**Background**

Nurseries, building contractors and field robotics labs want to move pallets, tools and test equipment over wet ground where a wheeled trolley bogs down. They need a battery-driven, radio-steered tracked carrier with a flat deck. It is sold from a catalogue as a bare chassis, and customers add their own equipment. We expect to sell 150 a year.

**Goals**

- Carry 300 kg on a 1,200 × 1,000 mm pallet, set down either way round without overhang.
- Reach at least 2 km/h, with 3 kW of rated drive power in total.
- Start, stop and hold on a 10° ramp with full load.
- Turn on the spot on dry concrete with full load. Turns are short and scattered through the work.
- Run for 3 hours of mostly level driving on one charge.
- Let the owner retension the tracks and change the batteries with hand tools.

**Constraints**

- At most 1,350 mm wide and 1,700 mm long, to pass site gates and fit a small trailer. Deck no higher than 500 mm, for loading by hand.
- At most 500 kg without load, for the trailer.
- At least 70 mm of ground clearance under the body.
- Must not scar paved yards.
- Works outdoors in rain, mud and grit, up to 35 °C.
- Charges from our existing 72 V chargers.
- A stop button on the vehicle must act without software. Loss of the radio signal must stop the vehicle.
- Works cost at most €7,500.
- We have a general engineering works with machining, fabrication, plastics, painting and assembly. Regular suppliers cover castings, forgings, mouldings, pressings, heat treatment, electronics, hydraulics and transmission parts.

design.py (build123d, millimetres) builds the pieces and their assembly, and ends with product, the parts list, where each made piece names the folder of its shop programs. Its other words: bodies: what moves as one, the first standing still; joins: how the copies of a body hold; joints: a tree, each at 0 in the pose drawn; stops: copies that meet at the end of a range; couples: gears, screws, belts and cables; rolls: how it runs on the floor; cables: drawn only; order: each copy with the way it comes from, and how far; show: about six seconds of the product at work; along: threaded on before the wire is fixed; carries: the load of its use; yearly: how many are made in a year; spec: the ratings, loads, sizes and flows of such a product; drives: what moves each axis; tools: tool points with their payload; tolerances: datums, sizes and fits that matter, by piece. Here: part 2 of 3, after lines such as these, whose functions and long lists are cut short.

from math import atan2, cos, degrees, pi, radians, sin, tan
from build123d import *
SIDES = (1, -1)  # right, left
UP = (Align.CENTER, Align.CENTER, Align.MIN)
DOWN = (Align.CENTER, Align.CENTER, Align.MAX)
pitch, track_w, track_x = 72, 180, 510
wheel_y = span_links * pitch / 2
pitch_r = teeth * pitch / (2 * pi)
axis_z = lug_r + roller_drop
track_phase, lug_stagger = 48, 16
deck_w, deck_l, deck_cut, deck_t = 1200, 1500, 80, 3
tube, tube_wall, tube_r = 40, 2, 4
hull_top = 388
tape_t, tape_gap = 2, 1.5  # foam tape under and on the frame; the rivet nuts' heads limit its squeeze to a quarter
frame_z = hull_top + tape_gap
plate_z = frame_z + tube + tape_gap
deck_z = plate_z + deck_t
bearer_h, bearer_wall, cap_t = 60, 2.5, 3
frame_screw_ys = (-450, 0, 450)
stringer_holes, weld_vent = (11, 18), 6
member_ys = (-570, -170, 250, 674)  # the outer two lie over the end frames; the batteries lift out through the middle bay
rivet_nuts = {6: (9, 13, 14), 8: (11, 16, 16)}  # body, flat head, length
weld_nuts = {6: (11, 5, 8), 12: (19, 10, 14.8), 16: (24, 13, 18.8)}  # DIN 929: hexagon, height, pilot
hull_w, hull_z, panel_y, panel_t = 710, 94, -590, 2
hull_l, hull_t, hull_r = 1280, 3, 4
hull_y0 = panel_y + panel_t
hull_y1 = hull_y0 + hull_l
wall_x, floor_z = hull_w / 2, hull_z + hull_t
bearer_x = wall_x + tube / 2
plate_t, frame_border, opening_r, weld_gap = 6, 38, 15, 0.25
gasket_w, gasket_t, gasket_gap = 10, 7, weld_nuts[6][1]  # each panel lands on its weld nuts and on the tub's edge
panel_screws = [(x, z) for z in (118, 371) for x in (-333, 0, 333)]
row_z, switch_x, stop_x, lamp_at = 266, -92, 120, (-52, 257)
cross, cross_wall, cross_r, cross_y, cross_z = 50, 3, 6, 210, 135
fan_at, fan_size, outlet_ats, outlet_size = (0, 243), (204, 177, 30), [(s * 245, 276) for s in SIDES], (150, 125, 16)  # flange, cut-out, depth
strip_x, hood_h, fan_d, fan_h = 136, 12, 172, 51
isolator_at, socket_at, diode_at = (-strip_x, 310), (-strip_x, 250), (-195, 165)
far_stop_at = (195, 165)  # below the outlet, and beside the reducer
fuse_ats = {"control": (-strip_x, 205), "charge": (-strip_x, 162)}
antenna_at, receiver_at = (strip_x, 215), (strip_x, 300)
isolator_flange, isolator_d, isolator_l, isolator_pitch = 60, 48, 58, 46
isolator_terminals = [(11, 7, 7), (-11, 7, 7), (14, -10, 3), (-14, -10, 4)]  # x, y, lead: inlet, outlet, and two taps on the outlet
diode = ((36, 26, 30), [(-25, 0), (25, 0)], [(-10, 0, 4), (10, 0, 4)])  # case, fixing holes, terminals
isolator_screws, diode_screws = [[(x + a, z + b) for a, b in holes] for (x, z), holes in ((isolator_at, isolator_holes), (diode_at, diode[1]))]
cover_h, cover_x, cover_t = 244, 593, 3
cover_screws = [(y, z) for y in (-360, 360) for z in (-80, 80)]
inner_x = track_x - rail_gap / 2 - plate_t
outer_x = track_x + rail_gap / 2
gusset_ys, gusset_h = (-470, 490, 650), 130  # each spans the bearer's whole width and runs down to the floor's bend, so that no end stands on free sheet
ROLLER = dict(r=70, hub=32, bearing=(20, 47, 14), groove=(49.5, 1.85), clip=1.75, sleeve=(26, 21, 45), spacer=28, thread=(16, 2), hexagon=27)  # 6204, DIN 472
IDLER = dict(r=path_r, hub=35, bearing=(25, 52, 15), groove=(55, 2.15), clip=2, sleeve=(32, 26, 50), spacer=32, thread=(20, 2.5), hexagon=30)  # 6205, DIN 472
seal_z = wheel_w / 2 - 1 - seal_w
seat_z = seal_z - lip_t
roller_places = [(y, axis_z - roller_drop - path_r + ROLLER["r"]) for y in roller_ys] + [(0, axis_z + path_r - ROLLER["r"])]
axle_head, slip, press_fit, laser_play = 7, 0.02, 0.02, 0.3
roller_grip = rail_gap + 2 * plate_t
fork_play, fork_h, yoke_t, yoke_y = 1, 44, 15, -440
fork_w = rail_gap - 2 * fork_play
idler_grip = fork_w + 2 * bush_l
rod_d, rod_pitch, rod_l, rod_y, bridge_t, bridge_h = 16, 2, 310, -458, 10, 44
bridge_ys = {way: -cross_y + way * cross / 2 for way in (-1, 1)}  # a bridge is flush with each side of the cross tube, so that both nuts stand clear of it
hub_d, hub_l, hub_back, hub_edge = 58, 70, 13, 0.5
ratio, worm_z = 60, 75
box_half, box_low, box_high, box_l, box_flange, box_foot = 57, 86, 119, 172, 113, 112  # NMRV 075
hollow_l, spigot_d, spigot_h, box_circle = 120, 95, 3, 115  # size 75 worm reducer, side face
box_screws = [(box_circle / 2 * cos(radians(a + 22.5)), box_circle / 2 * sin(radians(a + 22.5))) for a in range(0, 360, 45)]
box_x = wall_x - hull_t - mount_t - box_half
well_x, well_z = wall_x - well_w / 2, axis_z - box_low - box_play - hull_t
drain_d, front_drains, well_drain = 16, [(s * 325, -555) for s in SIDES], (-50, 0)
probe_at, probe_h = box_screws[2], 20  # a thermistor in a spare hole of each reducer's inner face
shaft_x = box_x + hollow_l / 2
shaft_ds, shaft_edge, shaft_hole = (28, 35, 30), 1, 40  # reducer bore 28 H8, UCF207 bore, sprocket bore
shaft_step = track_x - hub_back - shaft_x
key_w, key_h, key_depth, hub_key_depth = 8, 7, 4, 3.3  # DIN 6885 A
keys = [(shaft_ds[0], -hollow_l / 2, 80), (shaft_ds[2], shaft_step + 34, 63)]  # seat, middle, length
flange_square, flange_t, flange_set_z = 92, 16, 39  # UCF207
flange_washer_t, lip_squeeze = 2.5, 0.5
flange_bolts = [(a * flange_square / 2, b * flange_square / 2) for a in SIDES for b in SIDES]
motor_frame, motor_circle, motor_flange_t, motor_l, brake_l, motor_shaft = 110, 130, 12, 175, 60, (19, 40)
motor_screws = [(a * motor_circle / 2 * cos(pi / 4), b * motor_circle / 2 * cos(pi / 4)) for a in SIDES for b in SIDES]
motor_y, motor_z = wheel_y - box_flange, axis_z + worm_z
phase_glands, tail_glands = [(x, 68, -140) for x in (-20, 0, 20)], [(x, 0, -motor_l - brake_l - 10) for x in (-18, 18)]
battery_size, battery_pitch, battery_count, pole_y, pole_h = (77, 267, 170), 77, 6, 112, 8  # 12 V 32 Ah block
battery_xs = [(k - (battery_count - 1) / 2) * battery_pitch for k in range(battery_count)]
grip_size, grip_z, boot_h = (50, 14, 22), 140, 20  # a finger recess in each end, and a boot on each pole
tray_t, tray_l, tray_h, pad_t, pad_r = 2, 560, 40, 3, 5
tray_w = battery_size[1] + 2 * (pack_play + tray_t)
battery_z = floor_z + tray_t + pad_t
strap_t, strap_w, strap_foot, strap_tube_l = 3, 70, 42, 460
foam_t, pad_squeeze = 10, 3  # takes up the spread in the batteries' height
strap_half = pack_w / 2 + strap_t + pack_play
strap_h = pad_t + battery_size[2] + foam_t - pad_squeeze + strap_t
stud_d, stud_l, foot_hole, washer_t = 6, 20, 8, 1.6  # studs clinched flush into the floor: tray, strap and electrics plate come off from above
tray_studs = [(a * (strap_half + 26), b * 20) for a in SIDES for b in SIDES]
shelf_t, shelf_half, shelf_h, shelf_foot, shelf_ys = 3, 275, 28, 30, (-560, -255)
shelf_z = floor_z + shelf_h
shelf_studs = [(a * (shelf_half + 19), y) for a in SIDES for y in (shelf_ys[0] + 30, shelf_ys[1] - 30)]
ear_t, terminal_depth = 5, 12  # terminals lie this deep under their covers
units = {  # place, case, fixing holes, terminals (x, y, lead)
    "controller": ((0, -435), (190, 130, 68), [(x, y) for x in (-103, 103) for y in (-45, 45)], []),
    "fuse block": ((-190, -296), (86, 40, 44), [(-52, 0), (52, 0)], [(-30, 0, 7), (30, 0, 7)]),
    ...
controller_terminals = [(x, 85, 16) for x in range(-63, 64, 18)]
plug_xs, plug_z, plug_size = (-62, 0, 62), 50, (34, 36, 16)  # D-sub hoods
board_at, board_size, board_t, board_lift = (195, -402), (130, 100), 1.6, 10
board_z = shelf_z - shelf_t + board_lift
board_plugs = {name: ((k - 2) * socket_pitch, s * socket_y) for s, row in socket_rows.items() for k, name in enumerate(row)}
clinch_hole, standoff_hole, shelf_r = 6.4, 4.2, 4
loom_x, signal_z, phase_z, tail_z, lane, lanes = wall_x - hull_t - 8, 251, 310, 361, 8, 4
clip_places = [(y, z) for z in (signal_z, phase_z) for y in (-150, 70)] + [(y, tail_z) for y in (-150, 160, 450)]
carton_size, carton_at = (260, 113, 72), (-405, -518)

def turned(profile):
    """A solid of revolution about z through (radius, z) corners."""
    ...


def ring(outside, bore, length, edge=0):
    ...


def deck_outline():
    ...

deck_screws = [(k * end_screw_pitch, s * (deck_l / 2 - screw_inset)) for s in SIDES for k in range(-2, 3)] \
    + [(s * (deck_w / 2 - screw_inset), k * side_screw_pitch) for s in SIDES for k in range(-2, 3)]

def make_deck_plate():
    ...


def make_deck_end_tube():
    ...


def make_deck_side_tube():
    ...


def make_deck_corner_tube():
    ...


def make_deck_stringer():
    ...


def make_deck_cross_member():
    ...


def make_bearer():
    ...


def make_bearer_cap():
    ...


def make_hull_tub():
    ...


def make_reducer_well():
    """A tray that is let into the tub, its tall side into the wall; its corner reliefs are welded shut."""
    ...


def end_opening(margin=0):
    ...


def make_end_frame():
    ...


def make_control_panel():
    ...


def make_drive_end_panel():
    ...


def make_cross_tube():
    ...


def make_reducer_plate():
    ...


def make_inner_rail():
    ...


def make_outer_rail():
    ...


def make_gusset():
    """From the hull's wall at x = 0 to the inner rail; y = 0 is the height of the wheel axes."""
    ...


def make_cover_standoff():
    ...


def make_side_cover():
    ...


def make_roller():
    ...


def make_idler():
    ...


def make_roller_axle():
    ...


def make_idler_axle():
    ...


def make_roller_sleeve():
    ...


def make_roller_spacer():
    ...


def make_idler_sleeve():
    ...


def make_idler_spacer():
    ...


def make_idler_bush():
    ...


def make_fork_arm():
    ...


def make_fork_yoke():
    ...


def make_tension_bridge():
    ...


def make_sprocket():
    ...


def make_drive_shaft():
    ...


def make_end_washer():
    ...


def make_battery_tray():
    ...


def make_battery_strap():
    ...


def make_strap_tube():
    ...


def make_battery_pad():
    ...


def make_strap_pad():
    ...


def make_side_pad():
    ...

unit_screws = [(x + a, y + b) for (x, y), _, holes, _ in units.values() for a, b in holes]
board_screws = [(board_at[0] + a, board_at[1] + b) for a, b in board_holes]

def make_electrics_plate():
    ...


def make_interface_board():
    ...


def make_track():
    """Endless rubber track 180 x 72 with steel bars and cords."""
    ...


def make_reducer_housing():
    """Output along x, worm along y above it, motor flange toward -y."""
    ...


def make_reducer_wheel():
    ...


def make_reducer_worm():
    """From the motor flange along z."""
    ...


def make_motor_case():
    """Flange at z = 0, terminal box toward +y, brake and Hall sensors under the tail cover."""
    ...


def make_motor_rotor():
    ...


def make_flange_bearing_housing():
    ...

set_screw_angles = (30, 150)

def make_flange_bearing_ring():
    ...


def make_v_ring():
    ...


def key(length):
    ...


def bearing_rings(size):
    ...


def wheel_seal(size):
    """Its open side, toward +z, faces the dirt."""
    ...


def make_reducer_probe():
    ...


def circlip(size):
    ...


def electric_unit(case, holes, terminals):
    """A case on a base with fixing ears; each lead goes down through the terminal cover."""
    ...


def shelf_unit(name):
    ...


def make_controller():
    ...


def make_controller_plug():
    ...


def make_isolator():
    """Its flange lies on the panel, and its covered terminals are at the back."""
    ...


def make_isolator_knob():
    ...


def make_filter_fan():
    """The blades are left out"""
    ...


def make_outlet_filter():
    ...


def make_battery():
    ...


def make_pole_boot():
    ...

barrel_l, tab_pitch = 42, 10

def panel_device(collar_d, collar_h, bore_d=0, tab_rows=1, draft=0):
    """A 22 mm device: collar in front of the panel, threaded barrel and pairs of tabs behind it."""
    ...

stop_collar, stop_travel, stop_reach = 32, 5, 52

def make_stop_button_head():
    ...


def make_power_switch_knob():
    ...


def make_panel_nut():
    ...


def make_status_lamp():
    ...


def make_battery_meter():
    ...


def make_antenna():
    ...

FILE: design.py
receiver_size = (52, 32, 15)


def make_receiver():
    with BuildPart() as part:
        with BuildSketch():
            RectangleRounded(*receiver_size[:2], 3)
        extrude(amount=receiver_size[2])
    return part.part


def make_cable_clip():
    with BuildPart() as part:
        with BuildSketch(Plane.XZ):
            Rectangle(lanes * lane + 8, 16, align=(Align.CENTER, Align.MIN))
            with Locations((0, 8)):
                RectangleRounded(lanes * lane + 3, 11, 3, mode=Mode.SUBTRACT)
        extrude(amount=6, both=True)
        Box(lanes * lane + 16, 30, 2, align=UP)
    return part.part


def make_drain_valve():
    """Water runs out past its slit cap, which shuts against spray."""
    r = drain_d / 2
    with BuildPart() as part:
        add(turned([(0, -4), (r, -4), (r + 4, 0), (r, 0), (r, hull_t), (r + 0.8, hull_t), (r - 1, hull_t + 2), (r - 2, hull_t + 2), (r - 2, -2), (0, -2)]))
        Box(r, 0.5, 4, align=DOWN, mode=Mode.SUBTRACT)
    return part.part


# ---------------------------------------------------------------- bought: foam tape

def make_panel_gasket():
    outside, inside = end_opening(gasket_w), end_opening()
    with BuildPart() as part:
        with BuildSketch():
            add(outside)
            add(inside, mode=Mode.SUBTRACT)
        extrude(amount=gasket_t)
    return part.part


def ladder_tape(rung_ys):
    """On the flat faces of both stringers and of cross members."""
    with BuildSketch() as tape:
        with Locations(*[(s * bearer_x, 0) for s in SIDES]):
            Rectangle(tube - 2 * tube_r, deck_l - 2 * tube_r)
        with Locations(*[(0, y) for y in rung_ys]):
            Rectangle(2 * bearer_x, tube - 2 * tube_r)
        with Locations(*[(s * bearer_x, y) for s in SIDES for y in frame_screw_ys]):
            Circle(stringer_holes[1] / 2, mode=Mode.SUBTRACT)
    return tape.sketch


def make_hull_gasket():
    tape = ladder_tape((member_ys[0], member_ys[-1]))
    with BuildPart() as part:
        extrude(tape, amount=tape_t)
    return part.part


def make_deck_gasket():
    outline, tape = deck_outline(), ladder_tape(member_ys)
    outside, inside = [offset(outline, -inset, kind=Kind.INTERSECTION) for inset in (tube_r, tube - tube_r)]
    with BuildPart() as part:
        with BuildSketch():
            add(outside)
            add(inside, mode=Mode.SUBTRACT)
            add(tape)
            with Locations(*deck_screws):
                Circle(rivet_nuts[6][1] / 2 + 1, mode=Mode.SUBTRACT)
        extrude(amount=tape_t)
    return part.part


def make_carton():
    with BuildPart() as part:
        Box(*carton_size, align=UP)
        offset(amount=-2, kind=Kind.INTERSECTION, mode=Mode.SUBTRACT)
    return part.part


# ---------------------------------------------------------------- bought: fasteners

def socket_screw(d, length, head_d, head_h, key_af, dome=0):
    with BuildPart() as part:
        Cylinder(head_d / 2, head_h, align=UP)
        if dome:
            fillet(part.edges().sort_by(Axis.Z)[-1], dome)
        Cylinder(d / 2, length, align=DOWN)
        with BuildSketch(Plane.XY.offset(head_h)):
            RegularPolygon(key_af / 2, 6, major_radius=False)
        extrude(amount=-head_h / 2, mode=Mode.SUBTRACT)
    return part.part


def pan_screw(d, length, head_d, head_h):
    with BuildPart() as part:
        Cylinder(head_d / 2, head_h, align=UP)
        fillet(part.edges().sort_by(Axis.Z)[-1], 0.6 * head_h)
        Cylinder(d / 2, length, align=DOWN)
        with Locations((0, 0, head_h)):
            Box(d, d / 5, head_h, mode=Mode.SUBTRACT)
            Box(d / 5, d, head_h, mode=Mode.SUBTRACT)
    return part.part


def hex_bolt(d, length, af, head_h):
    with BuildPart() as part:
        with BuildSketch():
            RegularPolygon(af / 2, 6, major_radius=False)
        extrude(amount=head_h)
        Cylinder(d / 2, length, align=DOWN)
    return part.part


def nut(d, af, height, collar=0):
    with BuildPart() as part:
        with BuildSketch():
            RegularPolygon(af / 2, 6, major_radius=False)
        extrude(amount=height)
        if collar:
            Cylinder(0.45 * af, collar, align=UP)
        Hole(d / 2)
    return part.part


def stud(d, length):
    with BuildPart() as part:
        Cylinder(d / 2, length, align=DOWN)
    return part.part


def make_floor_stud():
    return turned([(0, 0), (stud_d / 2, 0), (stud_d / 2, stud_l - 0.6), (stud_d / 2 - 0.6, stud_l), (0, stud_l)])


def weld_nut(d):
    af, height, pilot = weld_nuts[d]
    with BuildPart() as part:
        with BuildSketch():
            RegularPolygon(af / 2, 6, major_radius=False)
        extrude(amount=height)
        Cylinder(pilot / 2, 1, align=DOWN)
        Hole(d / 2)
    return part.part


def rivet_nut(d, wall):
    """As set: the shank is upset behind the tube's wall."""
    body, head, length = rivet_nuts[d]
    r, bulb = body / 2, body / 2 + 1.5
    return turned([(d / 2, tape_gap), (d / 2, -length), (r, -length), (r, -wall - 2), (bulb, -wall - 1.5), (bulb, -wall), (r, -wall), (r, 0), (head / 2, 0), (head / 2, tape_gap)])


def make_clinch_nut():
    return turned([(2.5, -0.9), (clinch_hole / 2, -0.9), (clinch_hole / 2, 0), (4.35, 0), (4.35, 2), (2.5, 2)])


# ---------------------------------------------------------------- places

def outward(s, x, y, z, turn=0):
    """On side s, with the piece's z pointing away from the middle."""
    return Location((s * x, y, z), (0, 90 * s, 0)) * Rot(0, 0, turn)


def inward(s, x, y, z):
    return Location((s * x, y, z), (0, -90 * s, 0))


def upright(s, x, t, y=0, z=0):
    """A plate of thickness t, drawn in y and z, whose face nearer the middle is at x."""
    return Location(Plane((x if s > 0 else -x - t, y, z), x_dir=(0, 1, 0), z_dir=(1, 0, 0)))


def facing(way, x, y, z):
    """With the piece's z along +y or -y, and its y up."""
    return Location(Plane((x, y, z), x_dir=(-way, 0, 0), z_dir=(0, way, 0)))


def hanging(x, y, z):
    return Location((x, y, z), (180, 0, 0))


def on_far_panel(at):
    return facing(1, at[0], hull_y1 + panel_t, at[1])


def behind_far_panel(at):
    return facing(-1, at[0], hull_y1, at[1])


def on_shelf(name):
    return Location((*units[name][0], shelf_z))


# A gap of each sprocket faces the bar that lies just behind its top
bar_angle = degrees((pitch - track_phase) / pitch_r)
shaft_turn = {1: 180 - bar_angle, -1: bar_angle}
shafts = [outward(s, shaft_x, wheel_y, axis_z, shaft_turn[s]) for s in SIDES]
wells = [Pos(s * well_x, wheel_y, 0) * Rot(0, 0, 90 - 90 * s) for s in SIDES]
motors = [facing(1, s * box_x, motor_y, motor_z) for s in SIDES]
flanges = [outward(s, inner_x + plate_t, wheel_y, axis_z) for s in SIDES]
rollers = [outward(s, track_x, y, z) for s in SIDES for y, z in roller_places]
idlers = [outward(s, track_x, -wheel_y, axis_z) for s in SIDES]
lip_pads = [facing(-s, 2 * k * battery_pitch, s * (tray_w / 2 - tray_t), floor_z + tray_h - 16) for s in SIDES for k in (-1, 0, 1)]
leg_pads = [inward(s, strap_half - strap_t, 0, battery_z + battery_size[2] / 2) for s in SIDES]
end_faces = [(-1, hull_y0 + gasket_gap), (1, hull_y1 - gasket_gap)]  # of the end frames, and the way they face
probes = [inward(s, box_x - box_half, wheel_y + probe_at[0], axis_z + probe_at[1]) for s in SIDES]
stop_buttons = [facing(-1, stop_x, panel_y, row_z), on_far_panel(far_stop_at)]
FLIP = Rot(180, 0, 0)


def both_faces(centres, z):
    """Two places for each centre, back to back: the inner one first."""
    return [centre * turn * Pos(0, 0, z) for centre in centres for turn in (FLIP, Rot(0, 0, 0))]


def seal_places(centres, size):
    """The inner seal seats on the wheel's lip, the outer one on its circlip."""
    return [centre * place for centre in centres for place in (FLIP * Pos(0, 0, seal_z), Pos(0, 0, seat_z + size["clip"]))]


if __name__ == "__main__":
    tube_z = frame_z + tube / 2
    corner_at = (deck_w / 2 - deck_cut / 2 - tube / 2 * cos(pi / 4), deck_l / 2 - deck_cut / 2 - tube / 2 * cos(pi / 4))
    roller_inner, roller_outer = bearing_rings(ROLLER)
    idler_inner, idler_outer = bearing_rings(IDLER)
    m8_cap = socket_screw(8, 25, 13, 8, 6)
    m6_washer, m8_washer = ring(12, 6.4, washer_t), ring(16, 8.4, washer_t)
    floor_stud, m6_lock_nut = make_floor_stud(), nut(6, 10, 5.2, 7)
    m8_thin, m16_nut = nut(8, 13, 4), nut(16, 24, 14.8)
    panel_nut = make_panel_nut()

    def copies(piece, places):
        return [place * piece for place in places]

    assembly = Compound(children=[
        make_hull_tub(),  # Hull tub-1
        *copies(make_reducer_well(), wells),  # Reducer well
        *copies(make_end_frame(), [facing(way, 0, y - way * plate_t, 0) for way, y in end_faces]),  # End frame
        *copies(weld_nut(6), [facing(way, x, y, z) for way, y in end_faces for x, z in panel_screws]),  # End frame nut
        *copies(make_panel_gasket(), [facing(-way, 0, y + way * gasket_gap, 0) for way, y in end_faces]),  # Panel gasket
        facing(-1, 0, hull_y0, 0) * make_control_panel(),  # Control panel-1
        facing(-1, 0, hull_y1 + panel_t, 0) * make_drive_end_panel(),  # Drive end panel-1
        *copies(pan_screw(6, 10, 12, 4.6), [facing(way, x, y, z) for way, y in ((-1, panel_y), (1, hull_y1 + panel_t)) for x, z in panel_screws]),  # Panel screw, thread lock
        *copies(make_cross_tube(), [Pos(0, y, cross_z) for y in (-cross_y, cross_y)]),  # Cross tube
        *copies(make_reducer_plate(), [inward(s, wall_x - hull_t, wheel_y, axis_z) * Rot(0, 0, 90) for s in SIDES]),  # Reducer plate
        *copies(make_bearer(), [Pos(s * bearer_x, 0, hull_top - bearer_h / 2) * Rot(0, 0, 90) for s in SIDES]),  # Bearer
        *copies(make_bearer_cap(), [facing(way, s * bearer_x, way * (deck_l / 2 - cap_t), hull_top - bearer_h / 2) for s in SIDES for way in SIDES]),  # Bearer cap
        *copies(rivet_nut(8, bearer_wall), [Pos(s * bearer_x, y, hull_top) for s in SIDES for y in frame_screw_ys]),  # Bearer rivet nut
        *copies(make_gusset(), [facing(-s, s * wall_x, y + s * plate_t / 2, axis_z) for s in SIDES for y in gusset_ys]),  # Gusset
        *copies(make_inner_rail(), [upright(s, inner_x, plate_t) for s in SIDES]),  # Inner rail
        *copies(make_outer_rail(), [upright(s, outer_x, plate_t) for s in SIDES]),  # Outer rail
        *copies(make_tension_bridge(), [facing(-way, s * track_x, y, axis_z) for way, y in bridge_ys.items() for s in SIDES]),  # Tension bridge
        *copies(make_cover_standoff(), [outward(s, outer_x + plate_t, y, axis_z + z) for s in SIDES for y, z in cover_screws]),  # Cover stand-off
        *copies(make_side_cover(), [upright(s, cover_x, cover_t, 0, axis_z) for s in SIDES]),  # Side cover
        *copies(socket_screw(8, 16, 13, 8, 6), [outward(s, cover_x + cover_t, y, axis_z + z) for s in SIDES for y, z in cover_screws]),  # Cover screw, thread lock
        *copies(make_drain_valve(), [Pos(x, y, hull_z) for x, y in front_drains] + [at * Pos(*well_drain, well_z) for at in wells]),  # Drain valve

        *copies(make_deck_end_tube(), [Rot(0, 0, a) * Pos(0, (tube - deck_l) / 2, tube_z) for a in (0, 180)]),  # Deck end tube
        *copies(make_deck_side_tube(), [Rot(0, 0, a) * Pos(0, (tube - deck_w) / 2, tube_z) for a in (90, 270)]),  # Deck side tube
        *copies(make_deck_corner_tube(), [Pos(a * corner_at[0], b * corner_at[1], tube_z) * Rot(0, 0, turn) for a, b, turn in ((1, -1, 45), (-1, -1, -45), (1, 1, 135), (-1, 1, -135))]),  # Deck corner tube
        *copies(make_deck_stringer(), [Pos(s * bearer_x, 0, tube_z) * Rot(0, 0, 90) for s in SIDES]),  # Deck stringer
        *copies(make_deck_cross_member(), [Pos(0, y, tube_z) for y in member_ys]),  # Deck cross member
        *copies(m8_washer, [Pos(s * bearer_x, y, frame_z + tube_wall) for s in SIDES for y in frame_screw_ys]),  # Frame washer
        *copies(socket_screw(8, 20, 13, 8, 6), [Pos(s * bearer_x, y, frame_z + tube_wall + washer_t) for s in SIDES for y in frame_screw_ys]),  # Frame screw, thread lock
        *copies(rivet_nut(6, tube_wall), [Pos(x, y, frame_z + tube) for x, y in deck_screws]),  # Deck rivet nut
        Pos(0, 0, frame_z - tape_t) * make_hull_gasket(),  # Hull gasket-1
        Pos(0, 0, frame_z + tube) * make_deck_gasket(),  # Deck gasket-1
        Pos(0, 0, plate_z) * make_deck_plate(),  # Deck plate-1
        *copies(pan_screw(6, 16, 12, 4.6), [Pos(x, y, deck_z) for x, y in deck_screws]),  # Deck screw, thread lock
        Pos(*carton_at, deck_z) * make_carton(),  # Carton-1

        *copies(make_track(), [Pos(s * track_x, 0, axis_z) for s in SIDES]),  # Track
        *copies(make_roller(), rollers),  # Roller
        *copies(roller_outer, both_faces(rollers, seat_z - ROLLER["bearing"][2])),  # Roller bearing outer ring
        *copies(roller_inner, both_faces(rollers, seat_z - ROLLER["bearing"][2])),  # Roller bearing inner ring
        *copies(circlip(ROLLER), [at * Pos(0, 0, seat_z) for at in rollers]),  # Roller circlip
        *copies(wheel_seal(ROLLER), seal_places(rollers, ROLLER)),  # Roller seal
        *copies(make_roller_sleeve(), rollers),  # Roller sleeve
        *copies(make_roller_spacer(), both_faces(rollers, seat_z)),  # Roller spacer
        *copies(make_roller_axle(), [at * Pos(0, 0, roller_grip / 2) for at in rollers]),  # Roller axle
        *copies(weld_nut(16), [at * FLIP * Pos(0, 0, roller_grip / 2) for at in rollers]),  # Roller nut

        *copies(make_idler(), idlers),  # Idler
        *copies(idler_outer, both_faces(idlers, seat_z - IDLER["bearing"][2])),  # Idler bearing outer ring
        *copies(idler_inner, both_faces(idlers, seat_z - IDLER["bearing"][2])),  # Idler bearing inner ring
        *copies(circlip(IDLER), [at * Pos(0, 0, seat_z) for at in idlers]),  # Idler circlip
        *copies(wheel_seal(IDLER), seal_places(idlers, IDLER)),  # Idler seal
        *copies(make_idler_sleeve(), idlers),  # Idler sleeve
        *copies(make_idler_spacer(), both_faces(idlers, seat_z)),  # Idler spacer
        *copies(make_idler_bush(), both_faces(idlers, fork_w / 2)),  # Idler bush
        *copies(make_idler_axle(), [at * Pos(0, 0, idler_grip / 2) for at in idlers]),  # Idler axle
        *copies(ring(37, 21, 3), [at * FLIP * Pos(0, 0, idler_grip / 2) for at in idlers]),  # Idler washer
        *copies(nut(20, 30, 18, 24), [at * FLIP * Pos(0, 0, idler_grip / 2 + 3) for at in idlers]),  # Idler nut
        *copies(make_fork_arm(), [upright(s, x, plate_t, -wheel_y, axis_z) for s in SIDES for x in (track_x - fork_w / 2, track_x + fork_w / 2 - plate_t)]),  # Fork arm
        *copies(make_fork_yoke(), [facing(1, s * track_x, yoke_y, axis_z) for s in SIDES]),  # Fork yoke
        *copies(stud(rod_d, rod_l), [facing(-1, s * track_x, rod_y, axis_z) for s in SIDES]),  # Tension rod
        *copies(m16_nut, [facing(-1, s * track_x, yoke_y, axis_z) for s in SIDES]),  # Yoke nut
        *copies(m16_nut, [facing(-1, s * track_x, bridge_ys[-1], axis_z) for s in SIDES]),  # Tension nut
        *copies(m16_nut, [facing(1, s * track_x, bridge_ys[1], axis_z) for s in SIDES]),  # Tension lock nut

        *copies(make_reducer_housing(), [Pos(s * box_x, wheel_y, axis_z) for s in SIDES]),  # Reducer housing
        *copies(make_reducer_wheel(), [at * Pos(0, 0, -hollow_l / 2) for at in shafts]),  # Reducer worm wheel
        *copies(make_reducer_worm(), motors),  # Reducer worm
        *copies(m8_cap, [outward(s, wall_x, wheel_y + y, axis_z + z) for s in SIDES for y, z in box_screws]),  # Reducer screw, thread lock
        *copies(make_reducer_probe(), probes),  # Reducer thermistor
        *copies(make_motor_case(), motors),  # Motor case
        *copies(make_motor_rotor(), motors),  # Motor rotor
        *copies(m8_cap, [at * Pos(x, y, -motor_flange_t) * FLIP for at in motors for x, y in motor_screws]),  # Motor screw, thread lock
        *copies(make_drive_shaft(), shafts),  # Drive shaft
        *copies(key(keys[0][2]), [at * Pos(keys[0][0] / 2 - key_depth, 0, keys[0][1]) for at in shafts]),  # Reducer key
        *copies(key(keys[1][2]), [at * Pos(keys[1][0] / 2 - key_depth, 0, keys[1][1]) for at in shafts]),  # Sprocket key
        *copies(make_v_ring(), [at * Pos(0, 0, wall_x - shaft_x - lip_squeeze) for at in shafts]),  # Shaft seal
        *copies(make_flange_bearing_housing(), flanges),  # Flange bearing housing
        *copies(make_flange_bearing_ring(), flanges),  # Flange bearing inner ring
        *copies(stud(8, 8), [at * Pos(0, 0, flange_set_z) * Rot(0, 0, a) * Rot(0, 90, 0) * Pos(0, 0, (shaft_ds[1] - slip) / 2 + 8) for at in flanges for a in set_screw_angles]),  # Bearing set screw, thread lock
        *copies(ring(24, 13, flange_washer_t), [at * Pos(x, y, flange_t) for at in flanges for x, y in flange_bolts]),  # Bearing washer
        *copies(hex_bolt(12, 40, 18, 7.5), [at * Pos(x, y, flange_t + flange_washer_t) for at in flanges for x, y in flange_bolts]),  # Bearing bolt, thread lock
        *copies(weld_nut(12), [at * Pos(x, y, -plate_t) * FLIP for at in flanges for x, y in flange_bolts]),  # Bearing nut
        *copies(make_sprocket(), [at * Pos(0, 0, shaft_step + hub_back) for at in shafts]),  # Sprocket
        *copies(make_end_washer(), [at * end for at in shafts for end in (Pos(0, 0, -hollow_l) * FLIP, Pos(0, 0, shaft_step + hub_l))]),  # End washer
        *copies(hex_bolt(10, 25, 16, 6.4), [at * end * Pos(0, 0, plate_t) for at in shafts for end in (Pos(0, 0, -hollow_l) * FLIP, Pos(0, 0, shaft_step + hub_l))]),  # Shaft end bolt, thread lock

        Pos(0, 0, floor_z) * make_battery_tray(),  # Battery tray-1
        Pos(0, 0, floor_z + tray_t) * make_battery_pad(),  # Battery pad-1
        *copies(make_battery(), [Pos(x, 0, battery_z) for x in battery_xs]),  # Battery
        *copies(make_pole_boot(), [Pos(x, s * pole_y, battery_z + battery_size[2]) for x in battery_xs for s in SIDES]),  # Pole boot
        Pos(0, 0, battery_z + battery_size[2] - pad_squeeze) * make_strap_pad(),  # Strap pad-1
        Pos(0, 0, floor_z + tray_t) * make_battery_strap(),  # Battery strap-1
        Pos(0, 0, floor_z + tray_t + strap_h + tube / 2) * make_strap_tube(),  # Strap tube-1
        *copies(make_side_pad(), lip_pads + leg_pads),  # Side pad
        *copies(floor_stud, [Pos(x, y, hull_z) for x, y in tray_studs]),  # Tray stud
        *copies(m6_washer, [Pos(x, y, floor_z + tray_t + strap_t) for x, y in tray_studs]),  # Tray washer
        *copies(m6_lock_nut, [Pos(x, y, floor_z + tray_t + strap_t + washer_t) for x, y in tray_studs]),  # Tray nut

        Pos(0, 0, floor_z) * make_electrics_plate(),  # Electrics plate-1
        *copies(floor_stud, [Pos(x, y, hull_z) for x, y in shelf_studs]),  # Plate stud
        *copies(m6_washer, [Pos(x, y, floor_z + shelf_t) for x, y in shelf_studs]),  # Plate washer
        *copies(m6_lock_nut, [Pos(x, y, floor_z + shelf_t + washer_t) for x, y in shelf_studs]),  # Plate nut
        *copies(make_clinch_nut(), [hanging(x, y, shelf_z - shelf_t) for x, y in unit_screws]),  # Clinch nut
        *copies(socket_screw(5, 12, 8.5, 5, 4), [Pos(x, y, shelf_z + ear_t) for x, y in unit_screws]),  # Unit screw, thread lock
        on_shelf("controller") * make_controller(),  # Motor controller-1
        *copies(make_controller_plug(), [on_shelf("controller") * Pos(x, 65, plug_z) for x in plug_xs]),  # Controller plug
        on_shelf("fuse block") * shelf_unit("fuse block"),  # Fuse block-1
        on_shelf("contactor") * shelf_unit("contactor"),  # Contactor-1
        on_shelf("busbar") * shelf_unit("busbar"),  # Negative busbar-1
        on_shelf("converter") * shelf_unit("converter"),  # Converter-1
        on_shelf("relay") * shelf_unit("relay"),  # Precharge relay-1
        on_shelf("resistor") * shelf_unit("resistor"),  # Precharge resistor-1
        *copies(ring(standoff_hole, 3, board_lift), [Pos(x, y, shelf_z - shelf_t) for x, y in board_screws]),  # Board stand-off
        Pos(*board_at, board_z) * make_interface_board(),  # Interface board-1
        *copies(pan_screw(3, 8, 5.6, 2.4), [Pos(x, y, board_z + board_t) for x, y in board_screws]),  # Board screw, thread lock
        *copies(make_cable_clip(), [inward(s, wall_x - hull_t, y, z) for s in SIDES for y, z in clip_places]),  # Cable clip

        *copies(panel_device(40, stop_collar, 16.2, tab_rows=2, draft=10), stop_buttons),  # Stop button body
        *copies(make_stop_button_head(), stop_buttons),  # Stop button head
        facing(-1, switch_x, panel_y, row_z) * panel_device(33, 9.9, 12.2),  # Power switch body-1
        facing(-1, switch_x, panel_y, row_z) * make_power_switch_knob(),  # Power switch knob-1
        facing(-1, lamp_at[0], panel_y, lamp_at[1]) * make_status_lamp(),  # Status lamp-1
        facing(-1, 0, panel_y, row_z) * make_battery_meter(),  # Battery meter-1

        on_far_panel(isolator_at) * make_isolator(),  # Isolator-1
        on_far_panel(isolator_at) * make_isolator_knob(),  # Isolator knob-1
        on_far_panel(socket_at) * panel_device(32, 18, tab_rows=2),  # Charging socket-1
        on_far_panel(fuse_ats["control"]) * panel_device(28, 14),  # Control fuse holder-1
        on_far_panel(fuse_ats["charge"]) * panel_device(28, 14),  # Charge fuse holder-1
        behind_far_panel(diode_at) * electric_unit(*diode),  # Charge diode-1
        *copies(pan_screw(5, 16, 9.5, 3.7), [on_far_panel(at) * Pos(0, 0, ear_t) for at in isolator_screws] + [on_far_panel(at) for at in diode_screws]),  # Device screw
        *copies(nut(5, 8, 4.7, 6.2), [behind_far_panel(at) for at in isolator_screws] + [behind_far_panel(at) * Pos(0, 0, ear_t) for at in diode_screws]),  # Device nut
        on_far_panel(fan_at) * make_filter_fan(),  # Filter fan-1
        *copies(make_outlet_filter(), map(on_far_panel, outlet_ats)),  # Outlet filter
        on_far_panel(antenna_at) * make_antenna(),  # Antenna-1
        behind_far_panel(receiver_at) * make_receiver(),  # Radio receiver-1
        *copies(panel_nut, [facing(1, stop_x, hull_y0, row_z), facing(1, switch_x, hull_y0, row_z), *map(behind_far_panel, (socket_at, *fuse_ats.values(), far_stop_at))]),  # Panel nut
        *copies(m8_thin, [facing(1, lamp_at[0], hull_y0, lamp_at[1]), behind_far_panel(antenna_at)]),  # Thin nut
    ])

# ---------------------------------------------------------------- harness

def terminal(name, k):
    (x, y), case, _, terminals = units[name]
    a, b, h = controller_terminals[k] if name == "controller" else (*terminals[k][:2], case[2] - terminal_depth)
    return (x + a, y + b, shelf_z + h)


def isolator_terminal(k):
    return (isolator_at[0] - isolator_terminals[k][0], hull_y1 + panel_t - isolator_l + terminal_depth, isolator_at[1] + isolator_terminals[k][1])


def diode_terminal(k):
    return (diode_at[0] + diode[2][k][0], hull_y1 - diode[0][2] + terminal_depth, diode_at[1])


def far_tab(at, a, b=0):
    return (at[0] + a * tab_pitch / 2, hull_y1 + panel_t - barrel_l, at[1] + b * tab_pitch / 2)


def near_tab(x, a, b=0):
    return (x + a * tab_pitch / 2, panel_y + barrel_l, row_z + b * tab_pitch / 2)


def plug(name, dx=0):
    return (board_at[0] + board_plugs[name][0] + dx, board_at[1] + board_plugs[name][1], board_z + board_t)


def lane_z(row, k):
    return row + (k - (lanes - 1) / 2) * lane


def to(point, *axes):
    """The moves to a point, along these axes in turn."""
    return [{k: point["xyz".index(k)] for k in step} for step in axes]


def pole(k, s):
    return (battery_xs[k], s * pole_y, battery_z + battery_size[2] + pole_h)


def lead(d, colour, start, *moves):
    """A cable from start; each move sets one or two of x, y and z, and the corners are rounded."""
    corners = [Vector(start)]
    for move in moves:
        corners.append(Vector(*(move.get(k, v) for k, v in zip("xyz", corners[-1]))))
    ways = [(b - a).normalized() for a, b in zip(corners, corners[1:])]
    through = [(corners[0], ways[0])]
    for corner, a, b in zip(corners[1:], ways, ways[1:]):
        back = 3.3 * d * tan(radians(a.get_angle(b)) / 2)
        through += [(corner - a * back, a), (corner + b * back, b)]
    through.append((corners[-1], ways[-1]))
    return {"d": d, "finish": f"{colour} plastic", "through": [["frame", [round(v, 1) for v in p], [round(v, 3) for v in way]] for p, way in through]}


def arch(d, colour, start, end, z):
    return lead(d, colour, start, dict(z=z), dict(x=end[0], y=end[1]), dict(z=end[2]))


# 72 V, 50 A (80 A fuse): batteries, fuse block, isolator, contactor, controller, negative busbar; 10 mm2
# 72 V, 5 A fuse: isolator's output, control fuse, power switch, converter and meter; 1.5 mm2
# Precharge: from ahead of the power switch, over the relay and the resistor to the contactor's output; no path leads round the switch
# 24 V, 2.5 A: converter to the interface board; fan (0.75 A) and status lamp; through both stop buttons to contactor (0.25 A), relay (0.05 A) and both brakes (0.7 A each)
# 5 V, 0.1 A: made on the board for its microcontroller and the receiver
# Motors: one controller channel each, three 6 mm2 phase leads, 25 A rated and 40 A peak; Hall sensors and winding thermistor to the controller's outer sockets
# Brakes, contactor, relay, fan and lamp: one low-side switch each on the board
# Stop buttons: one contact takes the supply from contactor, relay and brakes; the other opens the controller's enable line
# The board's copper tracks join the like contacts of both buttons in series
# The board closes the contactor once the controller reports its link charged, and won't start if the mirror contact shows a weld
# Reducer thermistors: to the board, which runs the fan from 45 C and cuts the commands back from 85 C
# Charging socket: over the diode, which keeps its pins dead, and the 10 A fuse to the isolator's output, and to the negative busbar; 2.5 mm2
# The charger's plug comes loose with each vehicle and is left out here; it bridges the socket's two pilot pins, and the board then keeps the contactor open
# Grey and black leads from the board and the converter have several cores; the pack floats, with neither pole on the hull
over_poles = battery_z + battery_size[2] + boot_h + 26
plug_tops = [(x, units["controller"][0][1] + 65 + plug_size[1] - 12, shelf_z + plug_z + plug_size[2]) for x in plug_xs]
gland_y, meter_back = motor_y + tail_glands[0][2], panel_y + 22
fan_terminal = (fan_at[0], hull_y1 + panel_t - fan_size[2] - fan_h, fan_at[1] + 55)

def motor_leads(s):
    """Three phases, Hall sensors, brake and reducer thermistor of one drive, along the hull wall."""
    socket = "right drive" if s > 0 else "left drive"
    phases = [lead(6, colour, terminal("controller", k if s < 0 else 7 - k), dict(y=-325), dict(z=lane_z(phase_z, k)), dict(x=s * loom_x), dict(y=170 - 30 * k),
                   dict(x=s * (box_x - phase_glands[k][0]), y=240 - 20 * k, z=motor_z + phase_glands[k][1]), dict(y=motor_y + phase_glands[k][2]))
              for k, colour in enumerate(("yellow", "green", "blue"))]
    hall = lead(6, "grey", plug_tops[1 + s], dict(z=lane_z(signal_z, 0)), dict(x=s * loom_x), dict(y=140), dict(x=s * (box_x + tail_glands[1][0]), y=185, z=motor_z), dict(y=gland_y))
    brake = lead(4, "black", plug(socket, 4 * s), dict(z=lane_z(signal_z, 2)), dict(x=s * loom_x), dict(y=95), dict(x=s * (box_x + tail_glands[0][0]), y=160), dict(y=190, z=motor_z), dict(y=gland_y))
    probe = lead(3, "grey", plug(socket, -4 * s), dict(z=lane_z(signal_z, 3)), dict(x=s * loom_x), dict(y=160), dict(x=s * 185),
                 *to(tuple((probes[s < 0] * Pos(0, 0, probe_h)).position), "y", "z", "x"))
    return [*phases, hall, brake, probe]


# The plugs and ring lugs on the board's and the units' leads, and the insulated sleeves on the tabs, are left out
cables = [
    # Traction
    *[arch(7, "orange", pole(k, (-1) ** k), pole(k + 1, (-1) ** k), over_poles) for k in range(battery_count - 1)],
    arch(7, "red", pole(0, -1), terminal("fuse block", 0), over_poles),
    lead(7, "red", terminal("fuse block", 1), dict(z=lane_z(tail_z, 2)), dict(x=-loom_x), dict(y=560), *to(isolator_terminal(0), "x", "z", "y")),
    lead(7, "red", isolator_terminal(1), dict(y=590), dict(z=lane_z(tail_z, 3)), dict(x=-loom_x), *to(terminal("contactor", 0), "y", "x", "z")),
    lead(7, "red", terminal("contactor", 1), dict(z=230), dict(x=-122), dict(y=-285), *to(terminal("controller", 3), "x", "z", "y")),
    lead(7, "black", terminal("busbar", 0), dict(z=206), *to(terminal("controller", 4), "x", "z", "y")),
    arch(7, "black", pole(battery_count - 1, -1), terminal("busbar", 3), over_poles),
    *motor_leads(1), *motor_leads(-1),
    # Control feed, precharge and meter
    lead(3, "red", isolator_terminal(2), dict(y=612), *to(far_tab(fuse_ats["control"], -1), "xz", "y")),
    lead(3, "red", far_tab(fuse_ats["control"], 1), dict(y=500), dict(z=lane_z(tail_z, 0)), dict(x=-loom_x), *to(terminal("relay", 0), "y", "x", "z")),
    lead(3, "red", terminal("relay", 1), *to(near_tab(switch_x, -1), "z", "x", "y")),
    lead(3, "red", near_tab(switch_x, 1), dict(y=-522), dict(z=236), *to(terminal("converter", 0), "xy", "z")),
    lead(3, "black", terminal("busbar", 1), dict(z=185), dict(y=-320), dict(x=120), *to(terminal("converter", 1), "y", "x", "z")),
    lead(3, "red", terminal("relay", 2), dict(z=205), dict(x=-135), *to(terminal("resistor", 0), "y", "x", "z")),
    arch(3, "red", terminal("resistor", 1), terminal("contactor", 2), 222),
    lead(2, "red", terminal("converter", 3), dict(z=244), dict(x=5), dict(z=row_z), dict(y=meter_back)),
    lead(2, "black", terminal("converter", 4), dict(z=250), dict(x=-5), dict(z=row_z), dict(y=meter_back)),
    # Board
    arch(4, "grey", terminal("converter", 2), plug("supply"), 191),
    *[lead(2, "yellow", plug("stop", 2.5 * (k - 1.5)), dict(z=near_tab(stop_x, a, b)[2]), dict(y=-470 - 5 * k), *to(near_tab(stop_x, a, b), "x", "y"))
      for k, (a, b) in enumerate(((-1, -1), (1, -1), (-1, 1), (1, 1)))],
    lead(3, "grey", plug("lamp"), dict(z=lamp_at[1]), dict(x=lamp_at[0]), dict(y=meter_back)),
    lead(4, "grey", plug("contactor", -2.5), dict(z=243), *to(terminal("contactor", 3), "x", "y", "z")),
    lead(3, "grey", plug("contactor", 5), dict(z=250), *to(terminal("relay", 3), "x", "y", "z")),
    arch(5, "grey", plug("controller"), plug_tops[1], 220),
    lead(5, "grey", plug("receiver"), dict(z=lane_z(tail_z, 0)), dict(x=loom_x), dict(y=620), dict(x=receiver_at[0]), dict(z=receiver_at[1]), dict(y=hull_y1 - receiver_size[2])),
    lead(3, "black", (antenna_at[0], hull_y1 + panel_t - 14, antenna_at[1]), dict(y=655), dict(z=250), dict(y=hull_y1 - receiver_size[2] / 2), dict(z=receiver_at[1] - receiver_size[1] / 2)),
    lead(4, "black", plug("fan"), dict(z=lane_z(tail_z, 1)), dict(x=loom_x), dict(y=550), *to(fan_terminal, "x", "z", "y")),
    lead(3, "grey", plug("charger"), dict(z=lane_z(tail_z, 2)), dict(x=loom_x), dict(y=575), *to(far_tab(socket_at, 1, 1), "x", "z", "y")),
    lead(5, "grey", plug("stop", 9), dict(z=lane_z(tail_z, 3)), dict(x=loom_x), dict(y=600), *to(far_tab(far_stop_at, 1, 1), "x", "z", "y")),
    # Charging
    lead(4, "red", isolator_terminal(3), dict(y=612), dict(z=190), *to(far_tab(fuse_ats["charge"], 1), "xz", "y")),
    lead(4, "red", far_tab(fuse_ats["charge"], -1), dict(y=628), *to(diode_terminal(1), "xz", "y")),
    lead(4, "red", diode_terminal(0), dict(y=628), *to(far_tab(socket_at, -1, -1), "z", "x", "y")),
    lead(4, "black", far_tab(socket_at, 1, -1), dict(y=530), dict(z=lane_z(tail_z, 1)), dict(x=-loom_x), dict(y=-240), *to(terminal("busbar", 2), "x", "y", "z")),
]

# ---------------------------------------------------------------- product

def n(name, *numbers):
    return [f"{name}-{k}" for k in numbers]


def upto(name, count, first=1):
    return n(name, *range(first, first + count))


def made(folder, material, finish):
    return {"folder": folder, "material": material, "finish": finish}


def bought(name, finish, material, grams, **more):
    return {"bought": name, "finish": finish, "material": material, "grams": grams, **more}


def thread(male, d, lead, start, end):
    return {"male": male, "d": d, "pitch": lead, "from": list(start), "to": list(end)}


S235, S355, STAINLESS, BLACK, YELLOW, ZINC = "mild steel S235", "structural steel S355", "stainless steel 304", "#17171a paint", "#ffbd00 paint", "zinc steel"
BLACK_ZINC = "black zinc steel"
REDUCER = "worm gearbox reducer size 75, ratio 60:1, sealed and oil filled"
MOTOR = "brushless motor 72 V 1500 W 3000 rpm 4.8 N m, 110 frame, with Hall sensor encoder, winding thermistor and 24 V spring brake 4 N m"
FLANGE = "flange bearing UCF207, sealed, bore 35"
STOP, SWITCH = "emergency stop button 22 mm, latching, sealed, two NC contacts 24 V 6 A", "rotary power switch 22 mm with detent, sealed, 110 V DC 5 A"
ISOLATOR = "panel-mount battery isolator switch 96 V DC 150 A with detent, flange gasket and terminal cover"
TAPE = "self-adhesive closed-cell EPDM foam tape"
barrel_thread = [thread(True, 22, 1, (0, 0, 0), (0, 0, -20))]

pieces = {
    "Hull tub": made("hull_tub", STAINLESS, BLACK),
    "Reducer well": made("reducer_well", STAINLESS, BLACK),
    "End frame": made("end_frame", S235, BLACK),
    "Control panel": made("control_panel", STAINLESS, BLACK),
    "Drive end panel": made("drive_end_panel", STAINLESS, BLACK),
    "Cross tube": made("cross_tube", S235, BLACK),
    "Reducer plate": made("reducer_plate", S235, BLACK),
    "Bearer": made("bearer", S235, BLACK),
    "Bearer cap": made("bearer_cap", S235, BLACK),
    "Gusset": made("gusset", S235, BLACK),
    "Inner rail": made("inner_rail", S355, BLACK),
    "Outer rail": made("outer_rail", S355, BLACK),
    "Tension bridge": made("tension_bridge", S355, BLACK),
    "Cover stand-off": made("cover_standoff", S235, BLACK),
    "Side cover": made("side_cover", S355, YELLOW),
    "Deck end tube": made("deck_end_tube", S235, BLACK),
    "Deck side tube": made("deck_side_tube", S235, BLACK),
    "Deck corner tube": made("deck_corner_tube", S235, BLACK),
    "Deck stringer": made("deck_stringer", S235, BLACK),
    "Deck cross member": made("deck_cross_member", S235, BLACK),
    "Deck plate": made("deck_plate", S235, YELLOW),
    "Roller": made("roller", "ductile iron", BLACK),
    "Roller sleeve": made("roller_sleeve", S235, ZINC),
    "Roller spacer": made("roller_spacer", STAINLESS, "stainless steel"),
    "Roller axle": made("roller_axle", "steel C45", BLACK_ZINC),
    "Idler": made("idler", "ductile iron", BLACK),
    "Idler sleeve": made("idler_sleeve", S235, ZINC),
    "Idler spacer": made("idler_spacer", STAINLESS, "stainless steel"),
    "Idler bush": made("idler_bush", S235, ZINC),
    "Idler axle": made("idler_axle", "steel C45", BLACK_ZINC),
    "Fork arm": made("fork_arm", S235, BLACK),
    "Fork yoke": {**made("fork_yoke", S355, BLACK), "threads": [thread(False, rod_d, rod_pitch, (0, 0, yoke_t), (0, 0, 0))]},
    "Drive shaft": made("drive_shaft", "alloy steel 42CrMo4", BLACK_ZINC),
    "Sprocket": made("sprocket", "alloy steel 42CrMo4", BLACK),  # casting grade
    "End washer": made("end_washer", S235, ZINC),
    "Battery tray": made("battery_tray", S235, BLACK),
    "Battery strap": made("battery_strap", S235, BLACK),
    "Strap tube": made("strap_tube", S235, BLACK),
    "Battery pad": made("battery_pad", "rubber EPDM", "black rubber"),
    "Strap pad": made("strap_pad", "foam", "black rubber"),  # closed-cell EPDM
    "Side pad": made("side_pad", "foam", "black rubber"),
    "Electrics plate": made("electrics_plate", "aluminium 5052-H32", "aluminium"),
    "Interface board": made("interface_board", "FR4", "green plastic"),

    "Track": bought("rubber track 180 x 72 x 44 with steel bars and cords", "#2a2a2c rubber", "rubber NR", 27000),
    "Reducer housing": bought(REDUCER, "#2f5fa8 paint", "aluminium A380", 5400,
                              threads=[thread(False, 8, 1.25, (s * box_half, y, z), (s * (box_half - 18), y, z)) for s in SIDES for y, z in box_screws]
                              + [thread(False, 8, 1.25, (x, -box_flange, worm_z + z), (x, 14 - box_flange, worm_z + z)) for x, z in motor_screws]),
    "Reducer worm wheel": bought(REDUCER, "bronze", "phosphor bronze", 2500),
    "Reducer worm": bought(REDUCER, "steel", "case-hardening steel 16MnCr5", 1100),
    "Motor case": bought(MOTOR, "#3a3c40 paint", "aluminium 6063-T6", 5200),
    "Motor rotor": bought(MOTOR, "steel", "steel C45", 2800),
    "Flange bearing housing": bought(FLANGE, "#2c5a3c paint", "cast iron", 1200),
    "Flange bearing inner ring": bought(FLANGE, "steel", "bearing steel 100Cr6", 280,
                                        threads=[thread(False, 8, 1.25, *[(r * cos(radians(a)), r * sin(radians(a)), flange_set_z) for r in (23.5, 17.5)]) for a in set_screw_angles]),
    "Shaft seal": bought("V-ring shaft seal VS-35", "black rubber", "rubber NBR", 5),
    "Reducer key": bought("parallel key DIN 6885 A 8x7x80", "steel", "steel C45", 34),
    "Sprocket key": bought("parallel key DIN 6885 A 8x7x63", "steel", "steel C45", 27),
    # Balls and the bearings' own seals are left out
    "Roller bearing outer ring": bought("ball bearing 6204-2RS, sealed", "steel", "bearing steel 100Cr6", 70),
    "Roller bearing inner ring": bought("ball bearing 6204-2RS, sealed", "steel", "bearing steel 100Cr6", 36),
    "Idler bearing outer ring": bought("ball bearing 6205-2RS, sealed", "steel", "bearing steel 100Cr6", 82),
    "Idler bearing inner ring": bought("ball bearing 6205-2RS, sealed", "steel", "bearing steel 100Cr6", 46),
    "Roller seal": bought("radial shaft seal DIN 3760 AS 28x47x7", "black rubber", "rubber NBR", 13),
    "Idler seal": bought("radial shaft seal DIN 3760 AS 32x52x7", "black rubber", "rubber NBR", 15),
    "Roller circlip": bought("internal circlip DIN 472 47x1.75, phosphated", "blackened steel", "spring steel", 7, flexible=True),
    "Idler circlip": bought("internal circlip DIN 472 52x2, phosphated", "blackened steel", "spring steel", 9, flexible=True),

    "Battery": bought("sealed lead battery 12 V 32 Ah with moulded grips", "#2e6b45 plastic", "ABS", 9800),
    "Pole boot": bought("battery terminal boot for 10 mm2", "red rubber", "rubber EPDM", 4),
    "Motor controller": bought("dual-channel brushless motor controller 100 V 2 x 40 A with enable input, ready output and terminal cover", "#26282c paint", "aluminium 6063-T6", 2000),
    "Controller plug": bought("D-sub plug with hood", "grey plastic", "ABS", 25),
    "Fuse block": bought("fuse block 125 V DC with 80 A main fuse and terminal cover", "black plastic", "PBT-GF30 V0", 150),
    "Control fuse holder": bought("sealed panel fuse holder 22 mm with 5 A fuse, 125 V DC", "black plastic", "PBT-GF30 V0", 30, threads=barrel_thread),
    "Charge fuse holder": bought("sealed panel fuse holder 22 mm with 10 A fuse, 125 V DC", "black plastic", "PBT-GF30 V0", 30, threads=barrel_thread),
    "Charge diode": bought("blocking diode module 200 V 25 A with isolated base and terminal cover", "black plastic", "PBT-GF30 V0", 50),
    "Isolator": bought(ISOLATOR, "black plastic", "PBT-GF30 V0", 230),
    "Isolator knob": bought(ISOLATOR, "#c0281e plastic", "PBT-GF30 V0", 30),
    "Contactor": bought("DC contactor 100 V 150 A, coil 24 V 6 W, with mirror contact and terminal cover", "black plastic", "PBT-GF30 V0", 430),
    "Negative busbar": bought("four-stud busbar 150 A with terminal cover", "black plastic", "PBT-GF30 V0", 120),
    "Converter": bought("DC-DC converter 72 V to 24 V 5 A, potted, with terminal cover", "aluminium", "aluminium A380", 280),
    "Precharge relay": bought("precharge relay 120 V DC 5 A, coil 24 V 1.2 W, with terminal cover", "black plastic", "PBT-GF30 V0", 70),
    "Precharge resistor": bought("aluminium-clad precharge resistor 220 ohm 50 W with terminal cover", "brass", "aluminium 6063-T6", 35),
    "Reducer thermistor": bought("screw-in NTC thermistor 10 k, M8", "stainless steel", STAINLESS, 15, threads=[thread(True, 8, 1.25, (0, 0, 0), (0, 0, -12))]),
    "Filter fan": bought("snap-in filter fan 24 V 18 W, 160 m3/h, IP54, with louvres, mat and gasket", "black plastic", "ASA", 950),
    "Outlet filter": bought("snap-in outlet filter IP54 with louvres, mat and gasket", "black plastic", "ASA", 130),
    "Radio receiver": bought("radio receiver 2.4 GHz 5 V with failsafe and antenna socket", "black plastic", "ABS", 18),
    "Antenna": bought("bulkhead whip antenna 2.4 GHz", "black plastic", "TPU", 25, threads=[thread(True, 8, 1.25, (0, 0, 0), (0, 0, -14))]),
    "Stop button body": bought(STOP, "black plastic", "PA6-GF30 V0", 40, threads=barrel_thread),
    "Stop button head": bought(STOP, "#c8281e plastic", "PC", 15),
    "Power switch body": bought(SWITCH, "black plastic", "PA6-GF30 V0", 35, threads=barrel_thread),
    "Power switch knob": bought(SWITCH, "black plastic", "PA6-GF30 V0", 10),
    "Charging socket": bought("sealed charging socket 22 mm with cap, 100 V 10 A, two poles and two pilot pins", "black plastic", "PA6-GF30 V0", 40, threads=barrel_thread),
    "Panel nut": bought("panel nut M22 x 1", "black plastic", "PA6-GF30", 2, threads=[thread(False, 22, 1, (0, 0, 0), (0, 0, 5))]),
    "Status lamp": bought("panel LED lamp 8 mm, 24 V 0.2 W", "black plastic", "PC", 4, threads=[thread(True, 8, 1.25, (0, 0, 0), (0, 0, -14))]),
    "Battery meter": bought("snap-in battery meter 72 V 0.2 W", "#3c3c40 plastic", "PC", 20),
    "Cable clip": bought("self-adhesive cable clip", "white plastic", "PA6", 5),
    "Drain valve": bought("one-way drain grommet 16", "black rubber", "rubber EPDM", 3),
    "Panel gasket": bought(f"{TAPE} {gasket_w} x {gasket_t}, 1.7 m", "black rubber", "foam", 20),
    "Hull gasket": bought(f"{TAPE} {tube - 2 * tube_r} x {tape_t}, 4.5 m", "black rubber", "foam", 40),
    "Deck gasket": bought(f"{TAPE} {tube - 2 * tube_r} x {tape_t}, 11 m", "black rubber", "foam", 100),
    "Carton": bought("carton", "#252c66 paint", "card", 150, prop=True),

    "Bearer rivet nut": bought("flat-head rivet nut M8", ZINC, "cold-heading steel C10C", 7, set=True, threads=[thread(False, 8, 1.25, (0, 0, tape_gap), (0, 0, -rivet_nuts[8][2]))]),
    "Deck rivet nut": bought("flat-head rivet nut M6", ZINC, "cold-heading steel C10C", 5, set=True, threads=[thread(False, 6, 1, (0, 0, tape_gap), (0, 0, -rivet_nuts[6][2]))]),
    **{name: bought(f"hexagon weld nut DIN 929 M{d}", BLACK, "cold-heading steel C10C", grams, threads=[thread(False, d, lead, (0, 0, -1), (0, 0, weld_nuts[d][1]))])
       for name, d, lead, grams in (("End frame nut", 6, 1, 3), ("Bearing nut", 12, 1.75, 14), ("Roller nut", 16, 2, 29))},
    **{name: {"bought": f"STUD M{stud_d}x{stud_l}", "finish": "stainless steel"} for name in ("Tray stud", "Plate stud")},  # the hardened grade for stainless sheet
    **{name: {"bought": standard, "finish": ZINC} for name, standard in {
        "Panel screw, thread lock": "ISO7045 M6x10", "Cover screw, thread lock": "ISO4762 M8x16", "Deck screw, thread lock": "ISO7045 M6x16",
        "Frame screw, thread lock": "ISO4762 M8x20", "Frame washer": "ISO7089 M8", "Motor screw, thread lock": "ISO4762 M8x25",
        "Tray washer": "ISO7089 M6", "Tray nut": "ISO7040 M6", "Plate washer": "ISO7089 M6", "Plate nut": "ISO7040 M6",
        "Clinch nut": "CLINCH M5", "Unit screw, thread lock": "ISO4762 M5x12", "Board stand-off": f"STANDOFF M3x{board_lift}", "Board screw, thread lock": "ISO7045 M3x8",
        "Device screw": "ISO7045 M5x16", "Device nut": "ISO7040 M5", "Thin nut": "ISO4035 M8"}.items()},
    **{name: {"bought": standard, "finish": BLACK_ZINC} for name, standard in {
        "Idler washer": "ISO7089 M20", "Idler nut": "ISO7040 M20",
        "Tension rod": f"ROD M16x{rod_l}", "Yoke nut": "ISO4032 M16", "Tension nut": "ISO4032 M16", "Tension lock nut": "ISO4032 M16",
        "Reducer screw, thread lock": "ISO4762 M8x25", "Bearing set screw, thread lock": "ISO4026 M8x8", "Shaft end bolt, thread lock": "ISO4017 M10x25",
        "Bearing bolt, thread lock": "ISO4017 M12x40", "Bearing washer": "ISO7089 M12"}.items()},
}

bodies, joints, couples, stops, drives, joins, order = {"frame": ["Hull tub-1"]}, [], [], [], [], [], []


def hinge(name, on, copies, at, axis, **more):
    bodies[name] = copies
    joints.append({"name": name, "type": "hinge", "on": on, "moves": name, "at": list(at), "axis": list(axis), **more})


def put(copies, *path, **more):
    """One step; path: the straight moves from the place outward."""
    return {"put": copies if isinstance(copies, list) else [copies], **({"path": [list(move) for move in path]} if path else {}), **more}


def X(mm):
    return (mm, 0, 0)


def Y(mm):
    return (0, mm, 0)


def Z(mm):
    return (0, 0, mm)


def weld(a, others):
    joins.extend([a, b, "weld"] for b in others)  # MIG; 309L wire where the stainless tub meets carbon steel


def wheel_group(kind, k, s):
    """Bearings, sleeve and circlip go into a roller or idler from its mouth; then a seal and a spacer go into each end."""
    wheel, pair = f"{kind}-{k}", lambda i: [f"{kind} bearing outer ring-{i}", f"{kind} bearing inner ring-{i}"]
    joins.extend([wheel, f"{kind} {name}-{i}", "press"] for name in ("bearing outer ring", "seal") for i in (2 * k - 1, 2 * k))
    joins.append([f"{kind} circlip-{k}", wheel, "snap"])
    return {"group": f"{kind.lower()} {k}", "steps": [
        put(wheel), put(pair(2 * k - 1), X(s * 110)), put(f"{kind} sleeve-{k}", X(s * 100)), put(pair(2 * k), X(s * 30)), put(f"{kind} circlip-{k}", X(s * 15)),
        *[put(f"{kind} {name}-{i}", X(way * 15)) for name in ("seal", "spacer") for i, way in ((2 * k - 1, -s), (2 * k, s))]]}


per_side, clips = len(roller_places), len(clip_places)
hands = [(1, 1, "right"), (2, -1, "left")]

# The hull weldment; all its seams are welded tight
studs = upto("Tray stud", 4) + upto("Plate stud", 4)
order += [put("Hull tub-1"), put(studs, Z(-30)), put(upto("Reducer well", 2), Z(-30))]
for k, (way, _) in enumerate(end_faces, 1):
    nuts = upto("End frame nut", 6, 6 * k - 5)
    order += [{"group": f"end frame {k}", "steps": [put(f"End frame-{k}"), put(nuts, Y(way * 15))]}, put(f"@end frame {k}", Y(way * 20))]
    weld(f"End frame-{k}", nuts)
order += [put(n("Reducer plate", 1, 2), Z(300)), put(n("Cross tube", 1, 2), X(950))]
joins += [[c, "Hull tub-1", "press"] for c in studs]
weld("Hull tub-1", upto("Reducer well", 2) + upto("End frame", 2) + upto("Reducer plate", 2) + upto("Cross tube", 2) + upto("Gusset", 6) + upto("Bearer", 2))
for k, s, hand in hands:
    gussets, standoffs, caps = upto("Gusset", 3, 3 * k - 2), upto("Cover stand-off", 4, 4 * k - 3), n("Bearer cap", 2 * k - 1, 2 * k)
    nuts, bridges = upto("Roller nut", per_side, per_side * (k - 1) + 1) + upto("Bearing nut", 4, 4 * k - 3), n("Tension bridge", k, k + 2)
    order += [{"group": f"inner rail {k}", "steps": [put(f"Inner rail-{k}"), put(gussets, X(-s * 20)), put(nuts, X(-s * 110))]}, put(f"@inner rail {k}", X(s * 240)),
              put(bridges, X(s * 140)), put(f"Outer rail-{k}", X(s * 30)), put(standoffs, X(s * 30)), put(f"Bearer-{k}", Z(80)), put(caps[0], Y(20)), put(caps[1], Y(-20))]
    weld(f"Inner rail-{k}", upto("Cross tube", 2) + gussets + nuts + bridges)
    weld(f"Outer rail-{k}", upto("Cross tube", 2) + standoffs + bridges)
    weld("Cross tube-1", bridges)
    weld(f"Bearer-{k}", caps + gussets)
    weld(f"Reducer well-{k}", gussets[1:])
    joins += [[rivet, f"Bearer-{k}", "stake"] for rivet in upto("Bearer rivet nut", 3, 3 * k - 2)]
order += [put(upto("Bearer rivet nut", 6), Z(30)), put(upto("Drain valve", 4), Z(-30))]
joins += [[c, floor, "snap"] for c, floor in zip(upto("Drain valve", 4), ["Hull tub-1", "Hull tub-1", *upto("Reducer well", 2)])]
